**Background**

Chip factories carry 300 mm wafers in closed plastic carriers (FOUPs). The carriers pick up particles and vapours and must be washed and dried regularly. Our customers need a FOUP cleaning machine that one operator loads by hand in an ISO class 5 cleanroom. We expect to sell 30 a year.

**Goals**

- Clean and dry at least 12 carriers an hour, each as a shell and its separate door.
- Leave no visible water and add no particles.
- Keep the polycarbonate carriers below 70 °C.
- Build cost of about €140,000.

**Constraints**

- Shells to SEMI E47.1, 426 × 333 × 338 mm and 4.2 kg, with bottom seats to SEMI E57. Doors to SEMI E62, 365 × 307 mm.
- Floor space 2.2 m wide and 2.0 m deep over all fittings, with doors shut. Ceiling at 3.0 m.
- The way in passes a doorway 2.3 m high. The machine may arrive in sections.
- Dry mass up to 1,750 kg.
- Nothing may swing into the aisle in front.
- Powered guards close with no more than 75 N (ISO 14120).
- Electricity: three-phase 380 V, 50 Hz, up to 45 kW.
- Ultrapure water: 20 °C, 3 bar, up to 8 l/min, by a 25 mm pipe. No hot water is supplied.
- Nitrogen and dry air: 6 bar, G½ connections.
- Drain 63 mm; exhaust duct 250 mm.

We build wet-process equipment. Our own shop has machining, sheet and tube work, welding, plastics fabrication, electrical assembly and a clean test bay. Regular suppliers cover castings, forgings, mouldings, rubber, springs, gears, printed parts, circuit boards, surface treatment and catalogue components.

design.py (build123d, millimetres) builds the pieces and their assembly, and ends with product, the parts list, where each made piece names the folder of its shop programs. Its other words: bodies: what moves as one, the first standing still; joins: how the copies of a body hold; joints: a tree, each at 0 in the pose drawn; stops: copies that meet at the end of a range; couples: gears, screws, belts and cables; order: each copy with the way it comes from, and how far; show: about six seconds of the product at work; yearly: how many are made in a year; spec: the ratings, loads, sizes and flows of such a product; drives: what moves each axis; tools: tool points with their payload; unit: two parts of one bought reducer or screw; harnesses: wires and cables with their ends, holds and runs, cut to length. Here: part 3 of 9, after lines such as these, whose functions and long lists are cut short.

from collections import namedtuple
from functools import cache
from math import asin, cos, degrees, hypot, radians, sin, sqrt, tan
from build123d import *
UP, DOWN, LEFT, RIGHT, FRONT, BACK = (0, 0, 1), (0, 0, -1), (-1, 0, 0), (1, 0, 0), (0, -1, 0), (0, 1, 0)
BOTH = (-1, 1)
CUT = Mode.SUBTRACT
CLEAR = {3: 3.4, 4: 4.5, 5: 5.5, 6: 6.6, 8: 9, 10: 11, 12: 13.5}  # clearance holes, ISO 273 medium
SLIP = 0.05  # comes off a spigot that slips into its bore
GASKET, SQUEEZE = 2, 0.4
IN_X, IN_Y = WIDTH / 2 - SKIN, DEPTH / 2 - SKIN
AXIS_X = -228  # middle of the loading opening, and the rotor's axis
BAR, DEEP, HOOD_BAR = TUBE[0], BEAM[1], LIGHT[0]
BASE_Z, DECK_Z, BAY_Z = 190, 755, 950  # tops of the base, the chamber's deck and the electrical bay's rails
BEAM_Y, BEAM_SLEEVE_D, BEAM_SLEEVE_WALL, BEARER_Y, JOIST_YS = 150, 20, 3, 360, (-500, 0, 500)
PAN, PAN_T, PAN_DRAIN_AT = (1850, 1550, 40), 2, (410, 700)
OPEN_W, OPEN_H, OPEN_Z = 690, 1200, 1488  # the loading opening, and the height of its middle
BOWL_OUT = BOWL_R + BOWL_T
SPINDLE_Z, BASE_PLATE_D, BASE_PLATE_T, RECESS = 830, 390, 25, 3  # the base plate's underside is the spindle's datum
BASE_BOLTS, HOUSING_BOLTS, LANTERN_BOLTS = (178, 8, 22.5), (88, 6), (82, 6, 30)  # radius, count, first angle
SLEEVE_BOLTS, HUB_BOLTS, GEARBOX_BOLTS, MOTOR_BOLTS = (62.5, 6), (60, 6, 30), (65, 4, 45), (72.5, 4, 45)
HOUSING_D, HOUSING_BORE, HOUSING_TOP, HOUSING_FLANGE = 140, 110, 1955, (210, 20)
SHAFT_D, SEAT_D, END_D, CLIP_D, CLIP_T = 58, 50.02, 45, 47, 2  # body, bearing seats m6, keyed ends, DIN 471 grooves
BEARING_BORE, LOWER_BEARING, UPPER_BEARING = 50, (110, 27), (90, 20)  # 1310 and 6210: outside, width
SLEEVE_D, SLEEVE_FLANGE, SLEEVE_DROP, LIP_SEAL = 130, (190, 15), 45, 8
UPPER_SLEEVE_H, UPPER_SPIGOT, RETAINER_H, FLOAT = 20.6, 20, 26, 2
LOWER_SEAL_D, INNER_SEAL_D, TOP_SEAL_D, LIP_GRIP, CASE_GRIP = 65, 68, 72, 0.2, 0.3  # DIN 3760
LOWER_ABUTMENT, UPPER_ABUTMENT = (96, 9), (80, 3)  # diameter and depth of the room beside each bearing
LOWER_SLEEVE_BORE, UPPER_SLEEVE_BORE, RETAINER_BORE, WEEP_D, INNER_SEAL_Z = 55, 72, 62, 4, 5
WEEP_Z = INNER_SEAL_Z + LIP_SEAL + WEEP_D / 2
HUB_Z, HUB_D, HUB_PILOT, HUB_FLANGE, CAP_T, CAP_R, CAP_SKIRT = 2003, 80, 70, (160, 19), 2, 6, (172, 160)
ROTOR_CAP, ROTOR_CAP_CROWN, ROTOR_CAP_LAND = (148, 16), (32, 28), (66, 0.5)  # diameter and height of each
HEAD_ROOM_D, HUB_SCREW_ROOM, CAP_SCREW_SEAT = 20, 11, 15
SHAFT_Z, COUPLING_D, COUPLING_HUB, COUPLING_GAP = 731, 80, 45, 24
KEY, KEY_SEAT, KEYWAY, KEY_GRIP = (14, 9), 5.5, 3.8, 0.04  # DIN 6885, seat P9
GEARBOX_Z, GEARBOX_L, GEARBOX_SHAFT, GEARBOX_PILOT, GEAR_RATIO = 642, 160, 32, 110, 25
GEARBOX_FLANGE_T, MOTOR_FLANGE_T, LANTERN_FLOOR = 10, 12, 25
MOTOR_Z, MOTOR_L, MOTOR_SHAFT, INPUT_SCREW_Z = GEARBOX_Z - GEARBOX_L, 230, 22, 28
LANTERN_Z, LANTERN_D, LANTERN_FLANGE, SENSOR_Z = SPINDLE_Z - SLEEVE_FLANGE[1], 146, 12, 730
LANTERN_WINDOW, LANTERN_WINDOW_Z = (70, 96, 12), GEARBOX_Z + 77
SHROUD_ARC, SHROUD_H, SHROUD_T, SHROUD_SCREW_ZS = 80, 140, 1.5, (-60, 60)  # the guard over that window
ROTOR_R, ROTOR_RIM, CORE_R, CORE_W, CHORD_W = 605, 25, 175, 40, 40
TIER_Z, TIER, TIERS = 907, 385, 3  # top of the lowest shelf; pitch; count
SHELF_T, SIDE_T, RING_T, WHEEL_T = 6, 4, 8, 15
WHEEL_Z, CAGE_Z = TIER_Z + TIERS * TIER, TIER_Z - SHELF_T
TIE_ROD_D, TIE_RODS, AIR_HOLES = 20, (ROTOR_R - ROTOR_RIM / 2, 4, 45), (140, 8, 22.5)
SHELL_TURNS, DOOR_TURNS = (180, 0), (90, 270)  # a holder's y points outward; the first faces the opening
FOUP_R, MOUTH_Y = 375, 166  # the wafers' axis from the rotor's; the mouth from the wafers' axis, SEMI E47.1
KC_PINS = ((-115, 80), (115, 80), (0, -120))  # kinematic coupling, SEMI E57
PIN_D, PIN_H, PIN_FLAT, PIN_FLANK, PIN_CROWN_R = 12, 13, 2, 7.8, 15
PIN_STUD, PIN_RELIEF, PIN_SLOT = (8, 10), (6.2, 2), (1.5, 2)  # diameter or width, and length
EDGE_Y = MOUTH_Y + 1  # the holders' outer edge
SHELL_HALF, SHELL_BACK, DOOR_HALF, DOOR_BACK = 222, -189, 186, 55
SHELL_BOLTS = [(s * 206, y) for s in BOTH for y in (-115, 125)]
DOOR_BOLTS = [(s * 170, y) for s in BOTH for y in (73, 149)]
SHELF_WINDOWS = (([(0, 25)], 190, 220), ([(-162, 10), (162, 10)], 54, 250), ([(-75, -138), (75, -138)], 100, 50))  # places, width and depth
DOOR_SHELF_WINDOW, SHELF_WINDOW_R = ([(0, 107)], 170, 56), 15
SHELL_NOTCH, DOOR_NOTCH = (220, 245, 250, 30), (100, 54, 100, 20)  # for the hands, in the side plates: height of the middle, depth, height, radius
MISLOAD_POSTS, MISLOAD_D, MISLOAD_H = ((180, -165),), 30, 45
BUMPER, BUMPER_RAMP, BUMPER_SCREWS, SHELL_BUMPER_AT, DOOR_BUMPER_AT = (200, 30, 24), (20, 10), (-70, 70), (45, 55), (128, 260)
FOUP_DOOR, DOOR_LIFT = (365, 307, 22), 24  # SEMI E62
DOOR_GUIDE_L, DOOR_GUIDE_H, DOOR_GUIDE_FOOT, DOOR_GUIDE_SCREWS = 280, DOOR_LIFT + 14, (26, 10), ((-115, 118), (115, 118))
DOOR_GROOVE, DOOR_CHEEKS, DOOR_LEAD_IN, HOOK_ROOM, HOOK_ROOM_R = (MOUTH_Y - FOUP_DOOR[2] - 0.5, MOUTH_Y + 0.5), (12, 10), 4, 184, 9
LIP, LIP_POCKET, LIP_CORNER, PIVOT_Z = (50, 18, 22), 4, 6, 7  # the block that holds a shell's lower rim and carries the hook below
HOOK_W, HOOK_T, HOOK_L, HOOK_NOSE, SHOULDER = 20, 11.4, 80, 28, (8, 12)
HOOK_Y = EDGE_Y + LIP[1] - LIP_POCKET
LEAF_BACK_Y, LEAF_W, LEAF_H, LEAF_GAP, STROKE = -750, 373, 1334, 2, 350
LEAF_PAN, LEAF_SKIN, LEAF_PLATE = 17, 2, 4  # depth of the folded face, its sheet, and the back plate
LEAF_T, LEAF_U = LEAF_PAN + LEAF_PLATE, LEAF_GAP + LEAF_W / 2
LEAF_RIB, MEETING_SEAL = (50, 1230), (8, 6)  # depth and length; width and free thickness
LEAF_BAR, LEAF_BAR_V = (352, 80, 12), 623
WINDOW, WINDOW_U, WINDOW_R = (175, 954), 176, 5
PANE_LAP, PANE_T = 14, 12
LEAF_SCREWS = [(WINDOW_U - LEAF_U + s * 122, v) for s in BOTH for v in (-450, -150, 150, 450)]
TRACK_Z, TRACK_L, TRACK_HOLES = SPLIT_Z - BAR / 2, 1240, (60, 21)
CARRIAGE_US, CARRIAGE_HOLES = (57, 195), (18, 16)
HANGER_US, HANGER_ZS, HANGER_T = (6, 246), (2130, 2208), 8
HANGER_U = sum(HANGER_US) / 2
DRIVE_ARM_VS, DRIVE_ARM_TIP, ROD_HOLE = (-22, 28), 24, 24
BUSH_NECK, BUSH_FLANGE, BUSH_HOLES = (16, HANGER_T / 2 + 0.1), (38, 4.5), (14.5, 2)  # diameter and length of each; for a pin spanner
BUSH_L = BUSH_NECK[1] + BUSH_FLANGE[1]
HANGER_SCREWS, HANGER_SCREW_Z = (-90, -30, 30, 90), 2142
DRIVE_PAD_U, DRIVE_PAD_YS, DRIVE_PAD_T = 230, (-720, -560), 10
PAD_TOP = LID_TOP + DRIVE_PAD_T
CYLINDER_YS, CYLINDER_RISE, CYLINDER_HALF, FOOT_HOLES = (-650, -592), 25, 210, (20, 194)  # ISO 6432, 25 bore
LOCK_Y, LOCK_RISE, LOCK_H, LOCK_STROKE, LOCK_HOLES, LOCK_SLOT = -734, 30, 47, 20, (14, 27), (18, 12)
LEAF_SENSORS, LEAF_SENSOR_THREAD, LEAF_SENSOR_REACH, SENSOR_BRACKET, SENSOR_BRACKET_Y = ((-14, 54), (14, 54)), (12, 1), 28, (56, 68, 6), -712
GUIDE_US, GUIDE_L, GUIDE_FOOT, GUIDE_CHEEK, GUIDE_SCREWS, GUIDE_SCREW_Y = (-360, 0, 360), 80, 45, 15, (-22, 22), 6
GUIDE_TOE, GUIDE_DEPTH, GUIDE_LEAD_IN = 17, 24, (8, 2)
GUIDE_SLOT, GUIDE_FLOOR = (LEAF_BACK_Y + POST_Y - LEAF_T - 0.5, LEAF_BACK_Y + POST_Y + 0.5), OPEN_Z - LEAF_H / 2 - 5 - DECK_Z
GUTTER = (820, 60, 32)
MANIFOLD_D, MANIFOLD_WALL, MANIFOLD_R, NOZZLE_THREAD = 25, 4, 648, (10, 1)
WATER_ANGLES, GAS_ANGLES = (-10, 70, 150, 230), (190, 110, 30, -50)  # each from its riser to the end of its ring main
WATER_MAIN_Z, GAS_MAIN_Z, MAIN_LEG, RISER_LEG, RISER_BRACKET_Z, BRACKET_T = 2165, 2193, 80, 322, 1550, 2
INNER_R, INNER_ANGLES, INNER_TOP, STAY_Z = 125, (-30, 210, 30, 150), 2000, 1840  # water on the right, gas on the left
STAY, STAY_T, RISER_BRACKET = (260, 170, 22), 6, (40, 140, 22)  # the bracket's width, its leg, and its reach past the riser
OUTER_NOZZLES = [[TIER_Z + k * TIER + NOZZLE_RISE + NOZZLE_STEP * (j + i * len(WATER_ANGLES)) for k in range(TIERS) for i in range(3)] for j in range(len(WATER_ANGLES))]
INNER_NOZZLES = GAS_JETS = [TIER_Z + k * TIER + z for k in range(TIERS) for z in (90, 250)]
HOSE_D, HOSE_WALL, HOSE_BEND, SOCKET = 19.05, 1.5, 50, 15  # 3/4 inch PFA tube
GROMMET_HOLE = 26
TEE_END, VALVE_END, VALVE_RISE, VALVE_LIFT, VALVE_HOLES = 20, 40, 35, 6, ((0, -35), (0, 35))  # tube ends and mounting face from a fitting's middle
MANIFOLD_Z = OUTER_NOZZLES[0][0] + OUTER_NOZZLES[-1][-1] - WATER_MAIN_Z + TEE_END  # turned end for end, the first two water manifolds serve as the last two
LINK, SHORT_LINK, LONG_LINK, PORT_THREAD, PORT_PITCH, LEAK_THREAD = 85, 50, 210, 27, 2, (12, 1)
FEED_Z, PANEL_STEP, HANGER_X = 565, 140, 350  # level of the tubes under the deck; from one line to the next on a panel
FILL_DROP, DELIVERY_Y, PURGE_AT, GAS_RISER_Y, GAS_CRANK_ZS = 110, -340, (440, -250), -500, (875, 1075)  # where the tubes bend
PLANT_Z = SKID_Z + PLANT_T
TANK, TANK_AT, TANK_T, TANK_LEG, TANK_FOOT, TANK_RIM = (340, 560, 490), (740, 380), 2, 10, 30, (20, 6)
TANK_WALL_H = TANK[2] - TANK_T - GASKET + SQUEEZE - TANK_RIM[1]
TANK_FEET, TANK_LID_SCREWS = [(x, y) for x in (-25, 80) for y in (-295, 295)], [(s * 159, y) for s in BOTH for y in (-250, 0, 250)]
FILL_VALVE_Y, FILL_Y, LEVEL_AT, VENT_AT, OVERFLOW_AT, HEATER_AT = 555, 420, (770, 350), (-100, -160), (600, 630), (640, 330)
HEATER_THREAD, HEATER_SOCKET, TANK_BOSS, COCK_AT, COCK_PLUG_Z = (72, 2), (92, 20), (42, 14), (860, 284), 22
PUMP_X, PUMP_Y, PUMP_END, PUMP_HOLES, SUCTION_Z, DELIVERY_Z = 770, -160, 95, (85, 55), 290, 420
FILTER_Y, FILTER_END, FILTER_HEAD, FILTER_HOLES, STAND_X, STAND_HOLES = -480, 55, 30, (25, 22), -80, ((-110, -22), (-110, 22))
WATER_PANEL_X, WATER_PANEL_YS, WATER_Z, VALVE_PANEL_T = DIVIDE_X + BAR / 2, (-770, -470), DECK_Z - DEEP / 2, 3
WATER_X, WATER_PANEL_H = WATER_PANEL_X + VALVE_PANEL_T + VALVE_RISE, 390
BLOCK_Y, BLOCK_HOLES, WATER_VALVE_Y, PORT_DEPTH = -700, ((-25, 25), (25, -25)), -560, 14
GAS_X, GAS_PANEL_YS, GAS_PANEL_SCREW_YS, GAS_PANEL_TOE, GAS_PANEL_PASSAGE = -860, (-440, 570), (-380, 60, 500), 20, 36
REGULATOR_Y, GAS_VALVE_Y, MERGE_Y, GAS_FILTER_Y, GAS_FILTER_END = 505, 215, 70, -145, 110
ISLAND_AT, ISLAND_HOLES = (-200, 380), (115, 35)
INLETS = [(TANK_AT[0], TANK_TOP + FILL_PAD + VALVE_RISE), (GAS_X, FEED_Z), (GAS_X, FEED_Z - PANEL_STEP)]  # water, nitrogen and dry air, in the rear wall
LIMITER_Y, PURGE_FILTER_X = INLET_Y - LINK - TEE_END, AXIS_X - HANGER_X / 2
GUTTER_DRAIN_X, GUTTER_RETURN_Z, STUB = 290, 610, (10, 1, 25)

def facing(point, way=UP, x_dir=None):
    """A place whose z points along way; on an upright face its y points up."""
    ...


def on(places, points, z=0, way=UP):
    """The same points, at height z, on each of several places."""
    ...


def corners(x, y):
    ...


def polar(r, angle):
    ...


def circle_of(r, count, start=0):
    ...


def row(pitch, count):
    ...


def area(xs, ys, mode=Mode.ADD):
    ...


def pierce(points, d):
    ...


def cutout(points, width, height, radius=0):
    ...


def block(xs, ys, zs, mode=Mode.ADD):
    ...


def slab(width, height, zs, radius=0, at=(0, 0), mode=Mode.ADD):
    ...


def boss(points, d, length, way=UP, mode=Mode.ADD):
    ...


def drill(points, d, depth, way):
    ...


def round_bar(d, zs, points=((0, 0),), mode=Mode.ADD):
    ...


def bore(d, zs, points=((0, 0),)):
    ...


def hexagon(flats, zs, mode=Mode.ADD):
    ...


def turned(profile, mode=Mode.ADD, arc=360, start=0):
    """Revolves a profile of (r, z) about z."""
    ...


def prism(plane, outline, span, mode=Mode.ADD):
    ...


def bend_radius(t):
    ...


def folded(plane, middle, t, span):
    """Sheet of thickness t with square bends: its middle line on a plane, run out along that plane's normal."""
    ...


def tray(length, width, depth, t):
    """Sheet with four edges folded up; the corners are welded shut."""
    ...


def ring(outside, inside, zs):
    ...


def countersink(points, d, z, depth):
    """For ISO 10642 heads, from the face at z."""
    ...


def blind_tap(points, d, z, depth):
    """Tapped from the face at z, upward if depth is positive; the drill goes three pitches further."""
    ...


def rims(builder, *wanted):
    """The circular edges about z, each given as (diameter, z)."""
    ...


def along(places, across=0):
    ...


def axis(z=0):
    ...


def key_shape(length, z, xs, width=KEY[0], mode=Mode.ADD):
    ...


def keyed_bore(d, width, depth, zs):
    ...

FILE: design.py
@cache
def make_lower_sleeve():
    # seats the bearing that carries the rotor
    with BuildPart() as p:
        seat, top, spigot = RECESS - LOWER_BEARING[1], RECESS - 0.5, SLEEVE_D - SLIP
        round_bar(spigot, (-SLEEVE_DROP, top))
        round_bar(SLEEVE_FLANGE[0], (-SLEEVE_FLANGE[1], 0))
        bore(LOWER_BEARING[0], (seat, top))
        bore(LOWER_ABUTMENT[0], (seat - LOWER_ABUTMENT[1], seat))
        bore(LOWER_SLEEVE_BORE, (-SLEEVE_DROP, seat))
        bore(LOWER_SEAL_D, (-SLEEVE_DROP, LIP_SEAL - SLEEVE_DROP))
        chamfer(rims(p, (spigot, top), (LOWER_BEARING[0], top), (SLEEVE_FLANGE[0], 0), (SLEEVE_FLANGE[0], -SLEEVE_FLANGE[1])), 0.5)
        chamfer(rims(p, (spigot, -SLEEVE_DROP), (LOWER_SEAL_D, -SLEEVE_DROP)), 1)
        bore(CLEAR[8], (-SLEEVE_FLANGE[1], 0), circle_of(*LANTERN_BOLTS))
    return p.part


@cache
def make_upper_sleeve():
    # its bearing floats on a wave washer as the housing grows, by 0.7 in water at 60 C
    with BuildPart() as p:
        round_bar(HOUSING_BORE - SLIP, (-UPPER_SPIGOT, 0))
        round_bar(HOUSING_D, (0, UPPER_SLEEVE_H))
        bore(UPPER_BEARING[0], (-FLOAT, UPPER_SLEEVE_H))
        bore(UPPER_SLEEVE_BORE, (-UPPER_SPIGOT, 0))
        chamfer(rims(p, (HOUSING_BORE - SLIP, -UPPER_SPIGOT), (UPPER_SLEEVE_BORE, -UPPER_SPIGOT), (UPPER_BEARING[0], UPPER_SLEEVE_H)), 1)
        bore(CLEAR[6], (0, UPPER_SLEEVE_H), circle_of(*SLEEVE_BOLTS))
    return p.part


@cache
def make_seal_retainer():
    # two seals lie over the bearing; what passes the top one stands on the inner one and leaves by the cross bore between them
    with BuildPart() as p:
        ring(HOUSING_D, RETAINER_BORE, (0, RETAINER_H))
        bore(UPPER_ABUTMENT[0], (0, UPPER_ABUTMENT[1]))
        bore(INNER_SEAL_D, (INNER_SEAL_Z, RETAINER_H))
        bore(TOP_SEAL_D, (RETAINER_H - LIP_SEAL, RETAINER_H))
        chamfer(rims(p, (TOP_SEAL_D, RETAINER_H), (HOUSING_D, RETAINER_H)), 1)
        bore(CLEAR[6], (0, RETAINER_H), circle_of(*SLEEVE_BOLTS))
        drill([(0, 0, WEEP_Z)], WEEP_D, HOUSING_D / 2, BACK)
    return p.part


@cache
def make_rotor_hub():
    with BuildPart() as p:
        face, top = WHEEL_Z - CAP_T - HUB_Z, WHEEL_Z + WHEEL_T - HUB_Z
        round_bar(HUB_D, (0, face))
        round_bar(HUB_FLANGE[0], (face - HUB_FLANGE[1], face))
        round_bar(HUB_PILOT - SLIP, (face, top))
        bore(END_D, (0, top))
        fillet(rims(p, (HUB_D, face - HUB_FLANGE[1])), 5)
        chamfer(rims(p, (HUB_PILOT - SLIP, top), (HUB_D, 0), (HUB_FLANGE[0], face), (HUB_FLANGE[0], face - HUB_FLANGE[1])), 1)
        chamfer(rims(p, (END_D, 0)), 0.5)
        block((0, END_D / 2 + KEYWAY), (-KEY[0] / 2, KEY[0] / 2), (0, top), CUT)
        bore(10, (face - HUB_FLANGE[1], face), circle_of(*HUB_BOLTS))
    return p.part


@cache
def make_splash_cap():
    # spun; it turns with the rotor and keeps spray off the seals
    with BuildPart() as p:
        with BuildSketch(Plane.XZ) as s:
            r, drop = CAP_SKIRT[0] / 2, -CAP_SKIRT[1]
            Polygon((HUB_PILOT / 2 + 0.25, 0), (r, 0), (r, drop), (r + CAP_T, drop), (r + CAP_T, CAP_T), (HUB_PILOT / 2 + 0.25, CAP_T), align=None)
            fillet(s.vertices().sort_by_distance((r, 0))[0], CAP_R)
            fillet(s.vertices().sort_by_distance((r + CAP_T, CAP_T))[0], CAP_R + CAP_T)
        revolve(axis=Axis.Z)
        bore(CLEAR[10], (0, CAP_T), circle_of(*HUB_BOLTS))
    return p.part


@cache
def make_rotor_cap():
    # clamps the hub on the shaft and covers its screws
    with BuildPart() as p:
        (d, rim), (crown, top), (land, relief) = ROTOR_CAP, ROTOR_CAP_CROWN, ROTOR_CAP_LAND
        turned([(0, 0), (land / 2, 0), (land / 2, relief), (d / 2, relief), (d / 2, rim), (crown / 2, top), (0, top)])
        bore(CLEAR[12], (0, top))
        bore(HEAD_ROOM_D, (CAP_SCREW_SEAT, top))
        bore(HEAD_ROOM_D, (0, HUB_SCREW_ROOM), circle_of(*HUB_BOLTS))
    return p.part


@cache
def make_lantern():
    # hangs the gearbox under the spindle; the coupling is reached through its window
    with BuildPart() as p:
        drop = GEARBOX_Z - LANTERN_Z
        round_bar(LANTERN_D, (drop, 0))
        round_bar(SLEEVE_FLANGE[0], (-LANTERN_FLANGE, 0))
        bore(SLEEVE_D, (drop + LANTERN_FLOOR, 0))
        bore(GEARBOX_PILOT, (drop, 0))
        chamfer(rims(p, (SLEEVE_D, 0), (GEARBOX_PILOT, drop), (LANTERN_D, drop), (SLEEVE_FLANGE[0], 0), (SLEEVE_FLANGE[0], -LANTERN_FLANGE)), 1)
        with BuildSketch(Plane.YZ):
            with Locations((0, LANTERN_WINDOW_Z - LANTERN_Z)):
                RectangleRounded(*LANTERN_WINDOW)
        extrude(amount=-LANTERN_D, mode=CUT)
        drill([(-LANTERN_D / 2, 0, LANTERN_WINDOW_Z - LANTERN_Z + z) for z in SHROUD_SCREW_ZS], 5, 20, RIGHT)
        bore(CLEAR[8], (-LANTERN_FLANGE, 0), circle_of(*LANTERN_BOLTS))
        blind_tap(circle_of(*GEARBOX_BOLTS), 8, drop, 18)
        drill([(LANTERN_D / 2, 0, SENSOR_Z - LANTERN_Z)], 8, 10, LEFT)
    return p.part


@cache
def make_coupling_guard():
    # keeps fingers from the coupling while a lower cover is off
    with BuildPart() as p:
        inside, outside, half = LANTERN_D / 2, LANTERN_D / 2 + SHROUD_T, SHROUD_H / 2
        turned([(inside, -half), (outside, -half), (outside, half), (inside, half)], arc=SHROUD_ARC, start=180 - SHROUD_ARC / 2)
        drill([(0, 0, z) for z in SHROUD_SCREW_ZS], CLEAR[5], LANTERN_D, LEFT)
    return p.part


@cache
def make_coupling_hub(d, key, depth, start):
    with BuildPart() as p:
        round_bar(COUPLING_D, (-COUPLING_HUB, 0))
        keyed_bore(d, key, depth, (-COUPLING_HUB, 0))
        for k in range(4):
            turned([(27, 0), (COUPLING_D / 2, 0), (COUPLING_D / 2, COUPLING_GAP - 3), (27, COUPLING_GAP - 3)], arc=24, start=start - 12 + 90 * k)
        drill([(0, -COUPLING_D / 2, -COUPLING_HUB / 2)], 8, COUPLING_D / 2, BACK)
    return p.part


@cache
def make_coupling_spider():
    with BuildPart() as p:
        ring(53, 38, (3, COUPLING_GAP - 3))
        for k in range(8):
            turned([(25, 3), (39, 3), (39, COUPLING_GAP - 3), (25, COUPLING_GAP - 3)], arc=21, start=12 + 45 * k)
    return p.part


@cache
def make_gearbox_case():
    # size 115: pilot 110, four holes on 130
    with BuildPart() as p:
        slab(115, 115, (-GEARBOX_FLANGE_T, 0), 8)
        round_bar(GEARBOX_PILOT - SLIP, (0, 12))
        round_bar(112, (40 - GEARBOX_L, -GEARBOX_FLANGE_T))
        slab(130, 130, (-GEARBOX_L, 40 - GEARBOX_L), 8)
        bore(50, (-GEARBOX_L, 12))
        bore(GEARBOX_PILOT, (-GEARBOX_L, 7 - GEARBOX_L))
        bore(CLEAR[8], (-GEARBOX_FLANGE_T, 0), circle_of(*GEARBOX_BOLTS))
        bore(8, (-GEARBOX_L, 18 - GEARBOX_L), circle_of(*MOTOR_BOLTS))
        drill([(0, 0, INPUT_SCREW_Z - GEARBOX_L)], 10, 65, BACK)
    return p.part


@cache
def make_gearbox_output():
    # with its key
    with BuildPart() as p:
        top = SHAFT_Z - COUPLING_GAP - GEARBOX_Z
        round_bar(50 - SLIP, (-80, 14))
        bore(20 + SLIP, (-80, -59))
        round_bar(GEARBOX_SHAFT - SLIP, (14, top))
        key_shape(40, top - COUPLING_HUB / 2, (10, GEARBOX_SHAFT / 2 + 3), 10)
    return p.part


@cache
def make_gearbox_input():
    with BuildPart() as p:
        round_bar(50 - SLIP, (10, GEARBOX_L - 81))
        keyed_bore(MOTOR_SHAFT, 6, 2.8, (10, 60))
        round_bar(20, (GEARBOX_L - 81, GEARBOX_L - 60))
        drill([(0, 0, INPUT_SCREW_Z)], 6, 25, BACK)
    return p.part


@cache
def make_motor_case():
    # flange 130: pilot 110, four holes on 145; power and encoder sockets toward the electrical bay
    with BuildPart() as p:
        slab(130, 130, (-MOTOR_FLANGE_T, 0), 8)
        slab(130, 130, (40 - MOTOR_L, -55), 20)
        round_bar(126, (-55, -MOTOR_FLANGE_T))
        round_bar(100, (-MOTOR_L, 40 - MOTOR_L))
        round_bar(GEARBOX_PILOT - SLIP, (0, 6))
        sockets("Motor case")
        bore(30, (-150, 6))
        bore(CLEAR[8], (-MOTOR_FLANGE_T, 0), circle_of(*MOTOR_BOLTS))
    return p.part


@cache
def make_motor_shaft():
    with BuildPart() as p:
        round_bar(30 - SLIP, (-149, 6))
        round_bar(MOTOR_SHAFT, (6, 58))
        key_shape(40, 34, (8, MOTOR_SHAFT / 2 + 2.5), 6)
    return p.part


@cache
def make_vibration_sensor():
    with BuildPart() as p:
        round_bar(8, (-7, 0))
        hexagon(22, (0, 10))
        round_bar(20, (10, 45))
    return p.part


# ---- Rotor and its load

def shelves(turns, tiers=range(TIERS)):
    """Places on top of shelves, on the wafers' axis."""
    return [axis(TIER_Z + k * TIER) * Rot(0, 0, turn) * Pos(0, FOUP_R) for turn in turns for k in tiers]


def holder_sides(turns, half, tiers=(0,)):
    """Places in the middle of the side plates, with x outward from the rotor's axis and y up."""
    return [at * facing((s * (half + SIDE_T / 2), 0, 0), RIGHT) for at in shelves(turns, tiers) for s in BOTH]


def hand_notches(z, depth, height, radius):
    """Open to the front, so that the hands go in and out with the load."""
    cutout([(EDGE_Y, k * TIER + z) for k in range(TIERS)], 2 * depth, height, radius)


def bumper_places():
    return [at * facing((s * half, *spot), (-s, 0, 0), lie) for turns, half, spot, lie in ((SHELL_TURNS, SHELL_HALF, SHELL_BUMPER_AT, BACK), (DOOR_TURNS, DOOR_HALF, DOOR_BUMPER_AT, UP))
            for at in shelves(turns) for s in BOTH]


def hook_places(out=0):
    return [at * facing((0, HOOK_Y + out, PIVOT_Z), BACK) for at in shelves(SHELL_TURNS + DOOR_TURNS, range(1, TIERS + 1))]


def cage_bolts():
    spots = on(shelves(SHELL_TURNS, [0]), SHELL_BOLTS) + on(shelves(DOOR_TURNS, [0]), DOOR_BOLTS)
    return [(at.position.X - AXIS_X, at.position.Y) for at in spots]


def cage_plate(t):
    """Rim, core, and a chord under each side of each holder."""
    chord_x, chord_y = SHELL_BOLTS[-1][0], DOOR_BOLTS[-1][0]
    with BuildSketch() as s:
        with Locations((-chord_x, 0), (chord_x, 0)):
            Rectangle(CHORD_W, 2 * ROTOR_R)
        with Locations((0, -chord_y), (0, chord_y)):
            Rectangle(2 * ROTOR_R, CHORD_W)
        Rectangle(2 * chord_x, 2 * (CORE_R + CORE_W))
        Circle(ROTOR_R - ROTOR_RIM / 2, mode=Mode.INTERSECT)
    ring(2 * ROTOR_R, 2 * (ROTOR_R - ROTOR_RIM), (0, t))
    extrude(s.sketch, t)
    bore(CLEAR[6], (0, t), cage_bolts())
    bore(CLEAR[8], (0, t), circle_of(*TIE_RODS))


@cache
def make_rotor_wheel():
    # the cage hangs from it; drying air falls through it, and its rim is open over the top hooks
    with BuildPart() as p:
        cage_plate(WHEEL_T)
        for s in BOTH:
            slab(2 * SHELL_BOLTS[-1][0] - CHORD_W, 200, (0, WHEEL_T), at=(0, s * ROTOR_R), mode=CUT)
            slab(200, 2 * DOOR_BOLTS[-1][0] - CHORD_W, (0, WHEEL_T), at=(s * ROTOR_R, 0), mode=CUT)
        bore(HUB_PILOT, (0, WHEEL_T))
        bore(CLEAR[10], (0, WHEEL_T), circle_of(*HUB_BOLTS))
        bore(60, (0, WHEEL_T), circle_of(*AIR_HOLES))
    return p.part


@cache
def make_bottom_ring():
    with BuildPart() as p:
        cage_plate(RING_T)
        bore(2 * CORE_R, (0, RING_T))
    return p.part


@cache
def make_tie_rod():
    with BuildPart() as p:
        length = WHEEL_Z - CAGE_Z
        round_bar(TIE_ROD_D, (0, length))
        blind_tap([(0, 0)], 8, 0, 20)
        blind_tap([(0, 0)], 8, length, -20)
    return p.part


@cache
def make_shell_shelf():
    with BuildPart() as p:
        with BuildSketch():
            area((-SHELL_HALF, SHELL_HALF), (SHELL_BACK, EDGE_Y))
            for window in SHELF_WINDOWS:
                cutout(*window, SHELF_WINDOW_R)
            pierce(KC_PINS, PIN_STUD[0])
            pierce([*SHELL_BOLTS, *MISLOAD_POSTS], 6)
        extrude(amount=-SHELF_T)
    return p.part


@cache
def make_shell_side():
    with BuildPart() as p:
        with BuildSketch():
            area((SHELL_BACK, EDGE_Y), (-SHELF_T, TIERS * TIER))
            hand_notches(*SHELL_NOTCH)
            pierce([(SHELL_BUMPER_AT[0] + a, k * TIER + SHELL_BUMPER_AT[1]) for k in range(TIERS) for a in BUMPER_SCREWS], CLEAR[6])
        extrude(amount=SIDE_T / 2, both=True)
    return p.part


@cache
def make_door_shelf():
    with BuildPart() as p:
        with BuildSketch():
            area((-DOOR_HALF, DOOR_HALF), (DOOR_BACK, EDGE_Y))
            cutout(*DOOR_SHELF_WINDOW, SHELF_WINDOW_R)
            pierce([*DOOR_BOLTS, *DOOR_GUIDE_SCREWS], 6)
        extrude(amount=-SHELF_T)
    return p.part


@cache
def make_door_side():
    with BuildPart() as p:
        with BuildSketch():
            area((DOOR_BACK, EDGE_Y), (-SHELF_T, TIERS * TIER))
            hand_notches(*DOOR_NOTCH)
            pierce([(DOOR_BUMPER_AT[0], k * TIER + DOOR_BUMPER_AT[1] + a) for k in range(TIERS) for a in BUMPER_SCREWS], CLEAR[6])
        extrude(amount=SIDE_T / 2, both=True)
    return p.part


@cache
def make_coupling_pin():
    # SEMI E57: 12 across, 13 high, rounded to bear at 45 degrees; a screwdriver tightens it from below
    with BuildPart() as p:
        with BuildSketch(Plane.XZ):
            with BuildLine():
                sides = Polyline((PIN_FLAT / 2, PIN_H), (0, PIN_H), (0, 0), (PIN_D / 2, 0), (PIN_D / 2, PIN_FLANK))
                RadiusArc(sides @ 1, sides @ 0, -PIN_CROWN_R)
            make_face()
        revolve(axis=Axis.Z)
        round_bar(PIN_RELIEF[0], (-PIN_RELIEF[1], 0))
        round_bar(PIN_STUD[0], (-PIN_STUD[1], -PIN_RELIEF[1]))
        chamfer(rims(p, (PIN_STUD[0], -PIN_STUD[1])), 1)
        slab(PIN_STUD[0], PIN_SLOT[0], (-PIN_STUD[1], PIN_SLOT[1] - PIN_STUD[1]), mode=CUT)
    return p.part


@cache
def make_misload_post():
    # it clears a shell's rounded back, but not the square frame of its mouth
    with BuildPart() as p:
        round_bar(MISLOAD_D, (0, MISLOAD_H))
        chamfer(p.edges().group_by(Axis.Z)[-1], 5)
        bore(CLEAR[6], (0, MISLOAD_H))
    return p.part


@cache
def make_bumper():
    with BuildPart() as p:
        (length, width, height), (run, fall) = BUMPER, BUMPER_RAMP
        prism(Plane.XZ, [(-length / 2, 0), (length / 2, 0), (length / 2, height - fall), (length / 2 - run, height), (run - length / 2, height), (-length / 2, height - fall)], (-width / 2, width / 2))
        blind_tap(along(BUMPER_SCREWS), 6, 0, 14)
    return p.part


@cache
def make_door_guide():
    # a FOUP door stands in the groove; the front is cut away for the hook below
    with BuildPart() as p:
        (back, front), top, lead, (foot, foot_t) = DOOR_GROOVE, DOOR_GUIDE_H, DOOR_LEAD_IN, DOOR_GUIDE_FOOT
        heel, face = back - DOOR_CHEEKS[0], front + DOOR_CHEEKS[1]
        prism(Plane.YZ, [(heel - foot, 0), (face, 0), (face, top), (front + lead, top), (front, top - lead), (front, DOOR_LIFT), (back, DOOR_LIFT),
                         (back, top - lead), (back - lead, top), (heel, top), (heel, foot_t), (heel - foot, foot_t)], (-DOOR_GUIDE_L / 2, DOOR_GUIDE_L / 2))
        block((-HOOK_ROOM / 2, HOOK_ROOM / 2), (front, face), (0, top), CUT)
        fillet(p.edges().filter_by(Axis.Z).filter_by_position(Axis.Y, front - 0.1, front + 0.1).group_by(Axis.Z)[0], HOOK_ROOM_R)
        bore(CLEAR[6], (0, foot_t), DOOR_GUIDE_SCREWS)
    return p.part


@cache
def make_lip_block():
    # about the hook's pivot; the walls of its pocket stop the hook, down and level
    with BuildPart() as p:
        low, high = -SHELF_T - PIVOT_Z, LIP[2] - PIVOT_Z
        block((-LIP[0] / 2, LIP[0] / 2), (low, high), (LIP_POCKET - LIP[1], LIP_POCKET))
        slab(60, 60, (0, LIP_POCKET), LIP_CORNER, at=(HOOK_W / 2 - 30, HOOK_W / 2 - 30), mode=CUT)
        bore(6, (-LIP[1], 0))
    return p.part


@cache
def make_hook():
    # turned down over the upper rim; spinning loads it along its pivot, so it cannot open
    with BuildPart() as p:
        round_bar(HOOK_W, (0, HOOK_T))
        block((-HOOK_W / 2, HOOK_W / 2), (-HOOK_L, 0), (0, HOOK_T))
        block((-HOOK_W / 2, HOOK_W / 2), (-HOOK_L, HOOK_NOSE - HOOK_L), (EDGE_Y + 0.5 - HOOK_Y, 0))
        bore(SHOULDER[0], (0, HOOK_T))
    return p.part


@cache
def make_foup_shell():
    # SEMI E47.1: 390 wide, 426 over the handles, 338 high
    with BuildPart() as p:
        for inset, mode in ((0, Mode.ADD), (4, CUT)):
            with BuildSketch(Plane.XY.offset(22 + inset)) as s:
                area((inset - 186, 186 - inset), (inset - 167, MOUTH_Y))
                fillet(s.vertices().group_by(Axis.Y)[0], 130 - inset)
            extrude(amount=289 - 2 * inset, mode=mode)
            if not inset:
                block((-195, 195), (MOUTH_Y - 28, MOUTH_Y), (3, 330))
        block((-183, 183), (MOUTH_Y - FOUP_DOOR[2], MOUTH_Y), (12.5, 320.5), CUT)
        round_bar(70, (311, 331))
        slab(142, 142, (331, 338), 8)
        for side in BOTH:
            block((side * 185, side * 213), (-20, 20), (110, 230))
        slab(290, 260, (6, 22), 40, at=(0, -15))
        for x, y in KC_PINS:
            prism(Plane(origin=(x, y, 0), x_dir=(-y, x, 0), z_dir=(x, y, 0)), [(-14.5, 0), (14.5, 0), (0, 14.5)], (-28, 16), CUT)
    return p.part


@cache
def make_foup_door():
    # SEMI E62, with its two key slots
    with BuildPart() as p:
        slab(*FOUP_DOOR[:2], (0, FOUP_DOOR[2]), 12)
        for side in BOTH:
            slab(5.3, 14, (FOUP_DOOR[2] - 8, FOUP_DOOR[2]), at=(side * 129, 0), mode=CUT)
    return p.part


# ---- Loading door

def leaves(z=0):
    """Middle of each leaf's face, left then right; x points away from the seam, z into the machine."""
    return [facing((AXIS_X + s * LEAF_U, LEAF_BACK_Y - LEAF_T + z, OPEN_Z), BACK, (s, 0, 0)) for s in BOTH]


def hangers():
    return [facing((AXIS_X + s * HANGER_U, LEAF_BACK_Y, TRACK_Z), BACK) for s in BOTH]


def track():
    return facing((AXIS_X, BAR - IN_Y, TRACK_Z), BACK)


def cylinders():
    return [facing((AXIS_X, y, PAD_TOP + CYLINDER_RISE), (s, 0, 0)) for s, y in zip(BOTH, CYLINDER_YS)]


def cylinder_ends(out=0):
    return [at * Rot(0, turn, 0) * Pos(0, 0, CYLINDER_HALF + out) for at in cylinders() for turn in (0, 180)]


def foot_screws():
    return [(u, y + v) for y in CYLINDER_YS for v, u in corners(*FOOT_HOLES)]


def locks():
    return [facing((AXIS_X + s * HANGER_U, LOCK_Y, PAD_TOP + LOCK_RISE), FRONT) for s in BOTH]


def sensor_bracket():
    return facing((AXIS_X, SENSOR_BRACKET_Y, PAD_TOP), BACK)


def lock_screws():
    return [(s * HANGER_U + k * LOCK_HOLES[0], LOCK_Y + LOCK_HOLES[1]) for s, k in corners(1, 1)]


def carriage_screws():
    return [(u - HANGER_U + a, b) for u in CARRIAGE_US for a, b in corners(*CARRIAGE_HOLES)]


def window(zs, grow=0, mode=CUT):
    slab(WINDOW[0] + 2 * grow, WINDOW[1] + 2 * grow, zs, WINDOW_R, (WINDOW_U - LEAF_U, 0), mode)


@cache
def make_leaf_face():
    with BuildPart() as p:
        tray(LEAF_W, LEAF_H, LEAF_PAN, LEAF_SKIN)
        window((0, LEAF_SKIN))
    return p.part


@cache
def make_leaf_back():
    # flush for the seal, whose 1.2 N a millimetre the rib carries to the bars at its ends; the lower holes drain the leaf
    with BuildPart() as p:
        t, (depth, length), edge = LEAF_PLATE, LEAF_RIB, LEAF_W / 2
        folded(Plane.XZ, [(-edge, t / 2), (edge - t / 2, t / 2), (edge - t / 2, depth)], t, (-length / 2, length / 2))
        block((-edge, edge - t - bend_radius(t)), (-LEAF_H / 2, LEAF_H / 2), (0, t))
        window((0, LEAF_PLATE))
        countersink(LEAF_SCREWS, 4, LEAF_PLATE, LEAF_PLATE)
        bore(CLEAR[6], (0, LEAF_PLATE), [(HANGER_U - LEAF_U + u, s * (HANGER_SCREW_Z - OPEN_Z)) for u in HANGER_SCREWS for s in BOTH])
    return p.part


@cache
def make_leaf_bar():
    # welded inside the leaf across each end of the rib, whose 800 N it carries to the hanger's screws or to the guide
    with BuildPart() as p:
        with BuildSketch():
            Rectangle(*LEAF_BAR[:2])
            pierce([(HANGER_U - LEAF_U + u, HANGER_SCREW_Z - OPEN_Z - LEAF_BAR_V) for u in HANGER_SCREWS], 6)
        extrude(amount=LEAF_BAR[2] / 2, both=True)
    return p.part


@cache
def make_leaf_standoff():
    with BuildPart() as p:
        round_bar(22, (0, 1.5))
        ring(10, 4, (0, LEAF_PAN - LEAF_SKIN))
    return p.part


@cache
def make_pane():
    with BuildPart() as p:
        window((0, PANE_T), PANE_LAP, Mode.ADD)
    return p.part


@cache
def make_pane_gasket():
    with BuildPart() as p:
        window((0, GASKET), PANE_LAP, Mode.ADD)
        window((0, GASKET), 1)
    return p.part

@cache
def make_meeting_seal():
    # on the left leaf; the right one squeezes it by a third
    with BuildPart() as p:
        slab(MEETING_SEAL[0], LEAF_H - 8, (LEAF_GAP - MEETING_SEAL[1], LEAF_GAP))
    return p.part


@cache
def make_door_track():
    # size 20 profile rail
    with BuildPart() as p:
        prism(Plane.YZ, [(-10, 0), (10, 0), (10, 7), (7.5, 9.5), (10, 12), (10, 17.5), (-10, 17.5), (-10, 12), (-7.5, 9.5), (-10, 7)], (-TRACK_L / 2, TRACK_L / 2))
        bore(6, (0, 9), along(row(*TRACK_HOLES)))
        bore(9.5, (9, 17.5), along(row(*TRACK_HOLES)))
    return p.part


@cache
def make_carriage():
    # block, end caps, wipers and grease nipple
    with BuildPart() as p:
        slab(50.5, 44, (4.6, 30))
        slab(72.5, 43, (4.6, 29))
        slab(77.5, 40, (4.6, 28))
        boss([(-38, 0, 24)], 6, 12, LEFT)
        prism(Plane.YZ, [(-10.05, 0), (10.05, 0), (10.05, 7), (7.55, 9.5), (10.05, 12), (10.05, 17.55), (-10.05, 17.55), (-10.05, 12), (-7.55, 9.5), (-10.05, 7)], (-40, 40), CUT)
        bore(5, (21, 30), corners(*CARRIAGE_HOLES))
    return p.part


@cache
def make_leaf_hanger():
    with BuildPart() as p:
        with BuildSketch():
            area([u - HANGER_U for u in HANGER_US], [z - TRACK_Z for z in HANGER_ZS])
            pierce(carriage_screws(), CLEAR[5])
            pierce(along(HANGER_SCREWS, HANGER_SCREW_Z - TRACK_Z), CLEAR[6])
            with Locations((0, PAD_TOP + LOCK_RISE - TRACK_Z)):
                SlotOverall(*LOCK_SLOT, rotation=90, mode=CUT)
        extrude(amount=HANGER_T)
    return p.part


@cache
def make_drive_arm():
    # welded on the hanger's end; each leaf uses one of the two holes, in which its rod floats by 4 each way
    with BuildPart() as p:
        with BuildSketch():
            area((0, CYLINDER_YS[1] - LEAF_BACK_Y + DRIVE_ARM_TIP), DRIVE_ARM_VS)
            pierce(along([y - LEAF_BACK_Y for y in CYLINDER_YS]), ROD_HOLE)
        extrude(amount=HANGER_T / 2, both=True)
    return p.part


@cache
def make_rod_bush():
    # two, locked neck to neck on the rod, set the leaf's shut place and push its arm without clamping it
    with BuildPart() as p:
        round_bar(BUSH_NECK[0], (0, BUSH_NECK[1]))
        round_bar(BUSH_FLANGE[0], (BUSH_NECK[1], BUSH_L))
        bore(10, (0, BUSH_L))
        bore(4, (0, BUSH_L), circle_of(*BUSH_HOLES))
    return p.part


@cache
def make_drive_pad():
    # welded on the chamber lid
    with BuildPart() as p:
        with BuildSketch():
            area((-DRIVE_PAD_U, DRIVE_PAD_U), (0, DRIVE_PAD_YS[1] - DRIVE_PAD_YS[0]))
            pierce([(x, y - DRIVE_PAD_YS[0]) for x, y in foot_screws()], 6)
            pierce([(x, y - DRIVE_PAD_YS[0]) for x, y in lock_screws()], 5)
        extrude(amount=DRIVE_PAD_T)
    return p.part


@cache
def make_door_cylinder():
    with BuildPart() as p:
        round_bar(22, (-CYLINDER_HALF - 22, CYLINDER_HALF + 22))
        round_bar(27, (-CYLINDER_HALF, CYLINDER_HALF))
        for z in (-CYLINDER_HALF, CYLINDER_HALF - 24):
            round_bar(29, (z, z + 24))
        block((-5, 5), (12, 19), (-STROKE / 2 - 8, STROKE / 2 + 8))  # the rail of the reed switches
        sockets("Door cylinder")
        bore(25, (-STROKE / 2 - 15, STROKE / 2 + 15))
        bore(10.1, (0, CYLINDER_HALF + 22))
    return p.part


@cache
def make_door_rod():
    with BuildPart() as p:
        round_bar(24.9, (-STROKE / 2 - 15, 15 - STROKE / 2))
        round_bar(10, (-STROKE / 2, CYLINDER_HALF + 49))
    return p.part


@cache
def make_cylinder_foot():
    with BuildPart() as p:
        block((-27, 27), (-CYLINDER_RISE, 20), (0, 4))
        block((-27, 27), (-CYLINDER_RISE, 4 - CYLINDER_RISE), (-25, 0))
        bore(22.2, (0, 4))
        drill([(s * FOOT_HOLES[0], -CYLINDER_RISE, FOOT_HOLES[1] - CYLINDER_HALF) for s in BOTH], CLEAR[6], 4, BACK)
    return p.part


@cache
def make_lock_cylinder():
    with BuildPart() as p:
        block((-20, 20), (-LOCK_RISE, LOCK_H - LOCK_RISE), (-54, 0))
        sockets("Lock cylinder")
        bore(20, (-22 - LOCK_STROKE, -14))
        bore(10.1, (-14, 0))
        drill([(s * LOCK_HOLES[0], -LOCK_RISE, -LOCK_HOLES[1]) for s in BOTH], CLEAR[5], LOCK_H, BACK)
    return p.part


@cache
def make_lock_pin():
    with BuildPart() as p:
        turned([(0, -22), (9.95, -22), (9.95, -14), (5, -14), (5, LOCK_STROKE), (3.5, LOCK_STROKE + 2), (0, LOCK_STROKE + 2)])
    return p.part


@cache
def make_sensor_bracket():
    # welded on the drive pad, behind the seam of the leaves
    with BuildPart() as p:
        width, height, t = SENSOR_BRACKET
        block((-width / 2, width / 2), (0, height), (-t, 0))
        bore(LEAF_SENSOR_THREAD[0], (-t, 0), LEAF_SENSORS)
    return p.part


@cache
def make_leaf_sensor():
    # the loading door's interlock: it senses a leaf's hanger, 2 away, only while that leaf is shut
    with BuildPart() as p:
        round_bar(LEAF_SENSOR_THREAD[0], (-LEAF_SENSOR_REACH, 30))
        hexagon(17, (0, 4))
    return p.part


def guide_flanks():
    """Front and back of a guide's slot, seen from above; it widens toward both ends."""
    (run, flare), end = GUIDE_LEAD_IN, GUIDE_L / 2
    return [[(s * end, y + s * flare), (s * (end - run), y), (s * (run - end), y), (-s * end, y + s * flare)] for s, y in zip(BOTH, GUIDE_SLOT)]


@cache
def make_leaf_guide():
    # the leaf's lower edge runs in its slot; the middle one holds the corners at the seam against the inflated seal
    with BuildPart() as p:
        front, back, top = GUIDE_SLOT[0] - GUIDE_CHEEK, GUIDE_SLOT[1] + GUIDE_CHEEK, GUIDE_FLOOR + GUIDE_DEPTH
        prism(Plane.YZ, [(-GUIDE_TOE, 0), (back, 0), (back, top), (front, top), (front, GUIDE_FOOT), (-GUIDE_TOE, GUIDE_FOOT)], (-GUIDE_L / 2, GUIDE_L / 2))
        prism(Plane.XY, sum(guide_flanks(), []), (GUIDE_FLOOR, top), CUT)
        bore(CLEAR[8], (0, GUIDE_FOOT), along(GUIDE_SCREWS, GUIDE_SCREW_Y))
    return p.part


@cache
def make_door_gutter():
    # catches what drips from the leaves
    with BuildPart() as p:
        tray(*GUTTER, PAN_T)
        bore(STUB[0], (0, PAN_T), [(GUTTER_DRAIN_X, 0)])
    return p.part


# ---- Manifolds, water plant and gas panel

def radial(r, angle, z):
    """A place about the rotor's axis, with x outward."""
    return axis(z) * Rot(0, 0, angle) * Pos(r, 0)


def outer_manifolds(angles, z):
    return [radial(MANIFOLD_R, a, z) for a in angles]


def water_manifolds(k):
    return [radial(MANIFOLD_R, WATER_ANGLES[k], MANIFOLD_Z), radial(MANIFOLD_R, WATER_ANGLES[-1 - k], WATER_MAIN_Z - TEE_END) * Rot(180, 0, 0)]


def water_nozzles(first):
    """Every other nozzle of each outer water manifold; angled ones lean with and against the rotor in turn."""
    return [radial(MANIFOLD_R, a, z) * facing((-MANIFOLD_D / 2, 0, 0), LEFT) * Rot(0, 0, 180 * (j + k))
            for j, a in enumerate(WATER_ANGLES) for k, z in enumerate(OUTER_NOZZLES[j][first::2])]


def riser_at(angles, side, z):
    return (radial(MANIFOLD_R, angles[0], z) * Pos(0, side * RISER_LEG)).position


def riser_brackets():
    spots = [riser_at(WATER_ANGLES, -1, RISER_BRACKET_Z), riser_at(GAS_ANGLES, 1, RISER_BRACKET_Z)]
    return [facing(spot, UP, (spot.X - AXIS_X, spot.Y, 0)) for spot in spots]


def inner_fittings(angles):
    return [axis(FEED_Z) * facing((*polar(INNER_R, a), 0), DOWN, FRONT) for a in angles]


def tank(x=0, y=0, z=0):
    return Pos(TANK_AT[0] + x, TANK_AT[1] + y, PLANT_Z + z)


def tank_front(x, z):
    return facing((x, TANK_AT[1] - TANK[1] / 2, z), FRONT)


def tank_ports():
    """Suction, overflow, drain, level sensor and breather."""
    return [tank_front(PUMP_X, SUCTION_Z), facing((TANK_AT[0] - TANK[0] / 2, *OVERFLOW_AT), LEFT), tank_front(*COCK_AT), tank_front(*LEVEL_AT), tank(*VENT_AT, TANK[2])]


def drain_cocks():
    """One empties the tank; the other, reached from under the rear skirt, the leak pan."""
    return [tank_front(*COCK_AT), facing((*PAN_DRAIN_AT, BASE_Z - TANK_BOSS[1]), DOWN, BACK)]


def tank_end(side):
    """Reaches below the trough, and is folded out as a foot."""
    y = (TANK[1] - TANK_T) / 2
    folded(Plane.YZ, [(side * y, TANK_WALL_H), (side * y, TANK_T / 2), (side * (TANK[1] / 2 + TANK_FOOT), TANK_T / 2)], TANK_T, (-TANK[0] / 2, TANK[0] / 2))
    bore(CLEAR[8], (0, TANK_T), TANK_FEET)


def tank_frame(hole, t):
    with BuildSketch() as s:
        Rectangle(*TANK[:2])
        cutout([(0, 0)], TANK[0] - 2 * TANK_RIM[0], TANK[1] - 2 * TANK_RIM[0], 10)
        pierce(TANK_LID_SCREWS, hole)
    extrude(s.sketch, t)


def water_block():
    return facing((WATER_X, BLOCK_Y, WATER_Z), RIGHT)


def water_panel_fixings():
    return [(BLOCK_Y + u, v) for u, v in BLOCK_HOLES] + [(WATER_VALVE_Y + u, v) for u, v in VALVE_HOLES]


def on_gas_lines(y):
    return [facing((GAS_X, y, z), LEFT) for x, z in INLETS[1:]]


def valves():
    """Fill, outer water, inner water, purge, nitrogen and dry air."""
    return [facing((TANK_AT[0], FILL_VALVE_Y, INLETS[0][1]), UP, FRONT),
            *(facing((WATER_X, WATER_VALVE_Y, WATER_Z + k * PANEL_STEP), RIGHT, BACK if k else FRONT) for k in (1, -1, 0)), *on_gas_lines(GAS_VALVE_Y)]


def island():
    return facing((GAS_X + VALVE_RISE, *ISLAND_AT), LEFT)


@cache
def routes():
    """The corners of each bent tube, with the flow."""
    inner_x, inner_y = polar(INNER_R, INNER_ANGLES[0])
    outer_z, air_z, fill_z, block_end = WATER_Z + PANEL_STEP, FEED_Z - PANEL_STEP, INLETS[0][1], VALVE_RISE + SOCKET
    water, (purge_x, purge_y) = riser_at(WATER_ANGLES, -1, outer_z), PURGE_AT
    def main(angles, side, z):
        return [riser_at(angles, side, z), (radial(MANIFOLD_R, angles[0], z) * Pos(0, side * TEE_END)).position]
    return {
        "fill": [(TANK_AT[0], FILL_VALVE_Y - VALVE_END, fill_z), (TANK_AT[0], FILL_Y, fill_z), (TANK_AT[0], FILL_Y, fill_z - FILL_DROP)],
        "delivery": [(PUMP_X, PUMP_Y - PUMP_END, DELIVERY_Z), (PUMP_X, DELIVERY_Y, DELIVERY_Z), (PUMP_X, DELIVERY_Y, WATER_Z), (PUMP_X, FILTER_Y + FILTER_END, WATER_Z)],
        "filtered": [(PUMP_X, FILTER_Y - FILTER_END, WATER_Z), (PUMP_X, BLOCK_Y, WATER_Z), (WATER_X + block_end, BLOCK_Y, WATER_Z)],
        "valve": [(WATER_X, BLOCK_Y, WATER_Z + block_end), (WATER_X, BLOCK_Y, outer_z), (WATER_X, WATER_VALVE_Y - VALVE_END, outer_z)],
        "water riser": [(WATER_X, WATER_VALVE_Y + VALVE_END, outer_z), (WATER_X, water.Y, outer_z), water, *main(WATER_ANGLES, -1, WATER_MAIN_Z)],
        "inner water": [(WATER_X, WATER_VALVE_Y + VALVE_END, FEED_Z), (WATER_X, -BEARER_Y, FEED_Z), (AXIS_X + inner_x, -BEARER_Y, FEED_Z), (AXIS_X + inner_x, inner_y - TEE_END, FEED_Z)],
        "purge": [(PURGE_FILTER_X + GAS_FILTER_END, BEARER_Y, FEED_Z), (purge_x, BEARER_Y, FEED_Z), (purge_x, purge_y, FEED_Z), (WATER_X, purge_y, FEED_Z), (WATER_X, purge_y, WATER_Z),
                  (WATER_X, WATER_VALVE_Y + VALVE_END, WATER_Z)],
        "dry air": [(GAS_X, GAS_VALVE_Y - VALVE_END, air_z), (GAS_X, MERGE_Y, air_z), (GAS_X, MERGE_Y, FEED_Z - TEE_END)],
        "gas riser": [(GAS_X, -BEARER_Y - TEE_END, FEED_Z), (GAS_X, GAS_RISER_Y, FEED_Z), (GAS_X, GAS_RISER_Y, GAS_CRANK_ZS[0]), riser_at(GAS_ANGLES, 1, GAS_CRANK_ZS[1]), *main(GAS_ANGLES, 1, GAS_MAIN_Z)],
        "inner gas": [(GAS_X + TEE_END, -BEARER_Y, FEED_Z), (AXIS_X - inner_x, -BEARER_Y, FEED_Z), (AXIS_X - inner_x, inner_y - TEE_END, FEED_Z)],
    }


def start_of(route):
    return Pos(Vector(routes()[route][0]))


def corners_of(route):
    return [Vector(point) - Vector(routes()[route][0]) for point in routes()[route]]


def bent_tube(route):
    points = corners_of(route)
    edges, last = [], points[0]
    for before, corner, after in zip(points, points[1:], points[2:]):
        a, b = (corner - before).normalized(), (after - corner).normalized()
        setback = HOSE_BEND * tan(radians(a.get_angle(b) / 2))
        edges += [Edge.make_line(last, corner - a * setback), Edge.make_tangent_arc(corner - a * setback, a, last := corner + b * setback)]
    with BuildSketch(Plane(origin=points[0], z_dir=points[1])) as s:
        Circle(HOSE_D / 2)
        Circle(HOSE_D / 2 - HOSE_WALL, mode=CUT)
    sweep(s.sketch, Wire([*edges, Edge.make_line(last, points[-1])]))


def straight_tube(length):
    ring(HOSE_D, HOSE_D - 2 * HOSE_WALL, (0, length))


def union_nut(end, way, d=HOSE_D, neck=8):
    """A compression port whose tube ends at a point."""
    boss([Vector(end) - Vector(way) * neck], d + 12, neck + SOCKET, way)
    drill([end], d, SOCKET, way)


def manifold_pipe(bottom, top, nozzles, way):
    ring(MANIFOLD_D, MANIFOLD_D - 2 * MANIFOLD_WALL, (0, top - bottom))
    drill([(0, 0, z - bottom) for z in nozzles], NOZZLE_THREAD[0], MANIFOLD_D, way)


def valve_base():
    block((-33, 33), (-26, 26), (8 - VALVE_RISE, 35))
    slab(60, 90, (-VALVE_RISE, 8 - VALVE_RISE), 6)
    bore(CLEAR[6], (-VALVE_RISE, 0), VALVE_HOLES)
    for way in (LEFT, RIGHT):
        union_nut(Vector(way) * VALVE_END, way)


@cache
def make_water_manifold():
    with BuildPart() as p:
        manifold_pipe(MANIFOLD_Z, WATER_MAIN_Z - TEE_END, OUTER_NOZZLES[0], LEFT)
    return p.part


@cache
def make_offset_water_manifold():
    with BuildPart() as p:
        manifold_pipe(MANIFOLD_Z, WATER_MAIN_Z - TEE_END, OUTER_NOZZLES[1], LEFT)
    return p.part


@cache
def make_gas_manifold():
    with BuildPart() as p:
        manifold_pipe(MANIFOLD_Z, GAS_MAIN_Z - TEE_END, GAS_JETS, LEFT)
    return p.part


@cache
def make_inner_manifold():
    with BuildPart() as p:
        manifold_pipe(FEED_Z + TEE_END, INNER_TOP, INNER_NOZZLES, RIGHT)
    return p.part


@cache
def make_manifold_cap():
    # its spigot centres it for welding
    with BuildPart() as p:
        spigot = MANIFOLD_D - 2 * MANIFOLD_WALL - 0.5
        round_bar(MANIFOLD_D, (0, 3))
        round_bar(spigot, (-3, 0))
        chamfer(rims(p, (spigot, -3)), 0.5)
    return p.part


@cache
def make_weep_cap():
    # an outer water manifold empties through it after each wash
    with BuildPart() as p:
        add(make_manifold_cap())
        bore(4, (-3, 0))
        bore(0.6, (0, 3))
    return p.part


@cache
def make_riser_bracket():
    with BuildPart() as p:
        (width, leg, tip), root = RISER_BRACKET, BOWL_OUT + BRACKET_T / 2 - hypot(MANIFOLD_R, RISER_LEG)
        folded(Plane.XZ, [(root, -leg), (root, BRACKET_T / 2), (tip, BRACKET_T / 2)], BRACKET_T, (-width / 2, width / 2))
        bore(GROMMET_HOLE, (0, BRACKET_T))
    return p.part


@cache
def make_manifold_stay():
    # welded on the spindle housing
    with BuildPart() as p:
        with BuildSketch():
            RectangleRounded(*STAY)
            pierce([(0, 0)], HOUSING_D + 0.2)
            pierce([polar(INNER_R, a) for a in INNER_ANGLES], MANIFOLD_D + 1)
        extrude(amount=STAY_T)
    return p.part


@cache
def make_nozzle(orifice, lean=0):
    with BuildPart() as p:
        round_bar(10, (-6, 0))
        hexagon(13, (0, 6))
        turned([(0, 6), (6, 6), (5, 14), (0, 14)])
        bore(5, (-6, 8))
        drill([(0, 0, 7)], orifice, 12, (sin(radians(lean)), 0, cos(radians(lean))))
    return p.part


@cache
def make_fitting(ways, branch):
    # run along x, branch downward
    with BuildPart() as p:
        Box(28, 28, 28)
        for way in ways:
            union_nut(Vector(way) * TEE_END, way, neck=6)
        union_nut((0, 0, -TEE_END), DOWN, branch, 3)
        round_bar(26, (-18, -14))
        drill([(TEE_END, 0, 0)], 16, TEE_END + (TEE_END if LEFT in ways else 9), LEFT)
        bore(15, (-TEE_END, 0))
    return p.part


@cache
def make_connector():
    with BuildPart() as p:
        round_bar(PORT_THREAD, (-10, 0))
        hexagon(32, (0, 8))
        union_nut((0, 0, SOCKET), UP)
        bore(16, (-10, SOCKET))
    return p.part
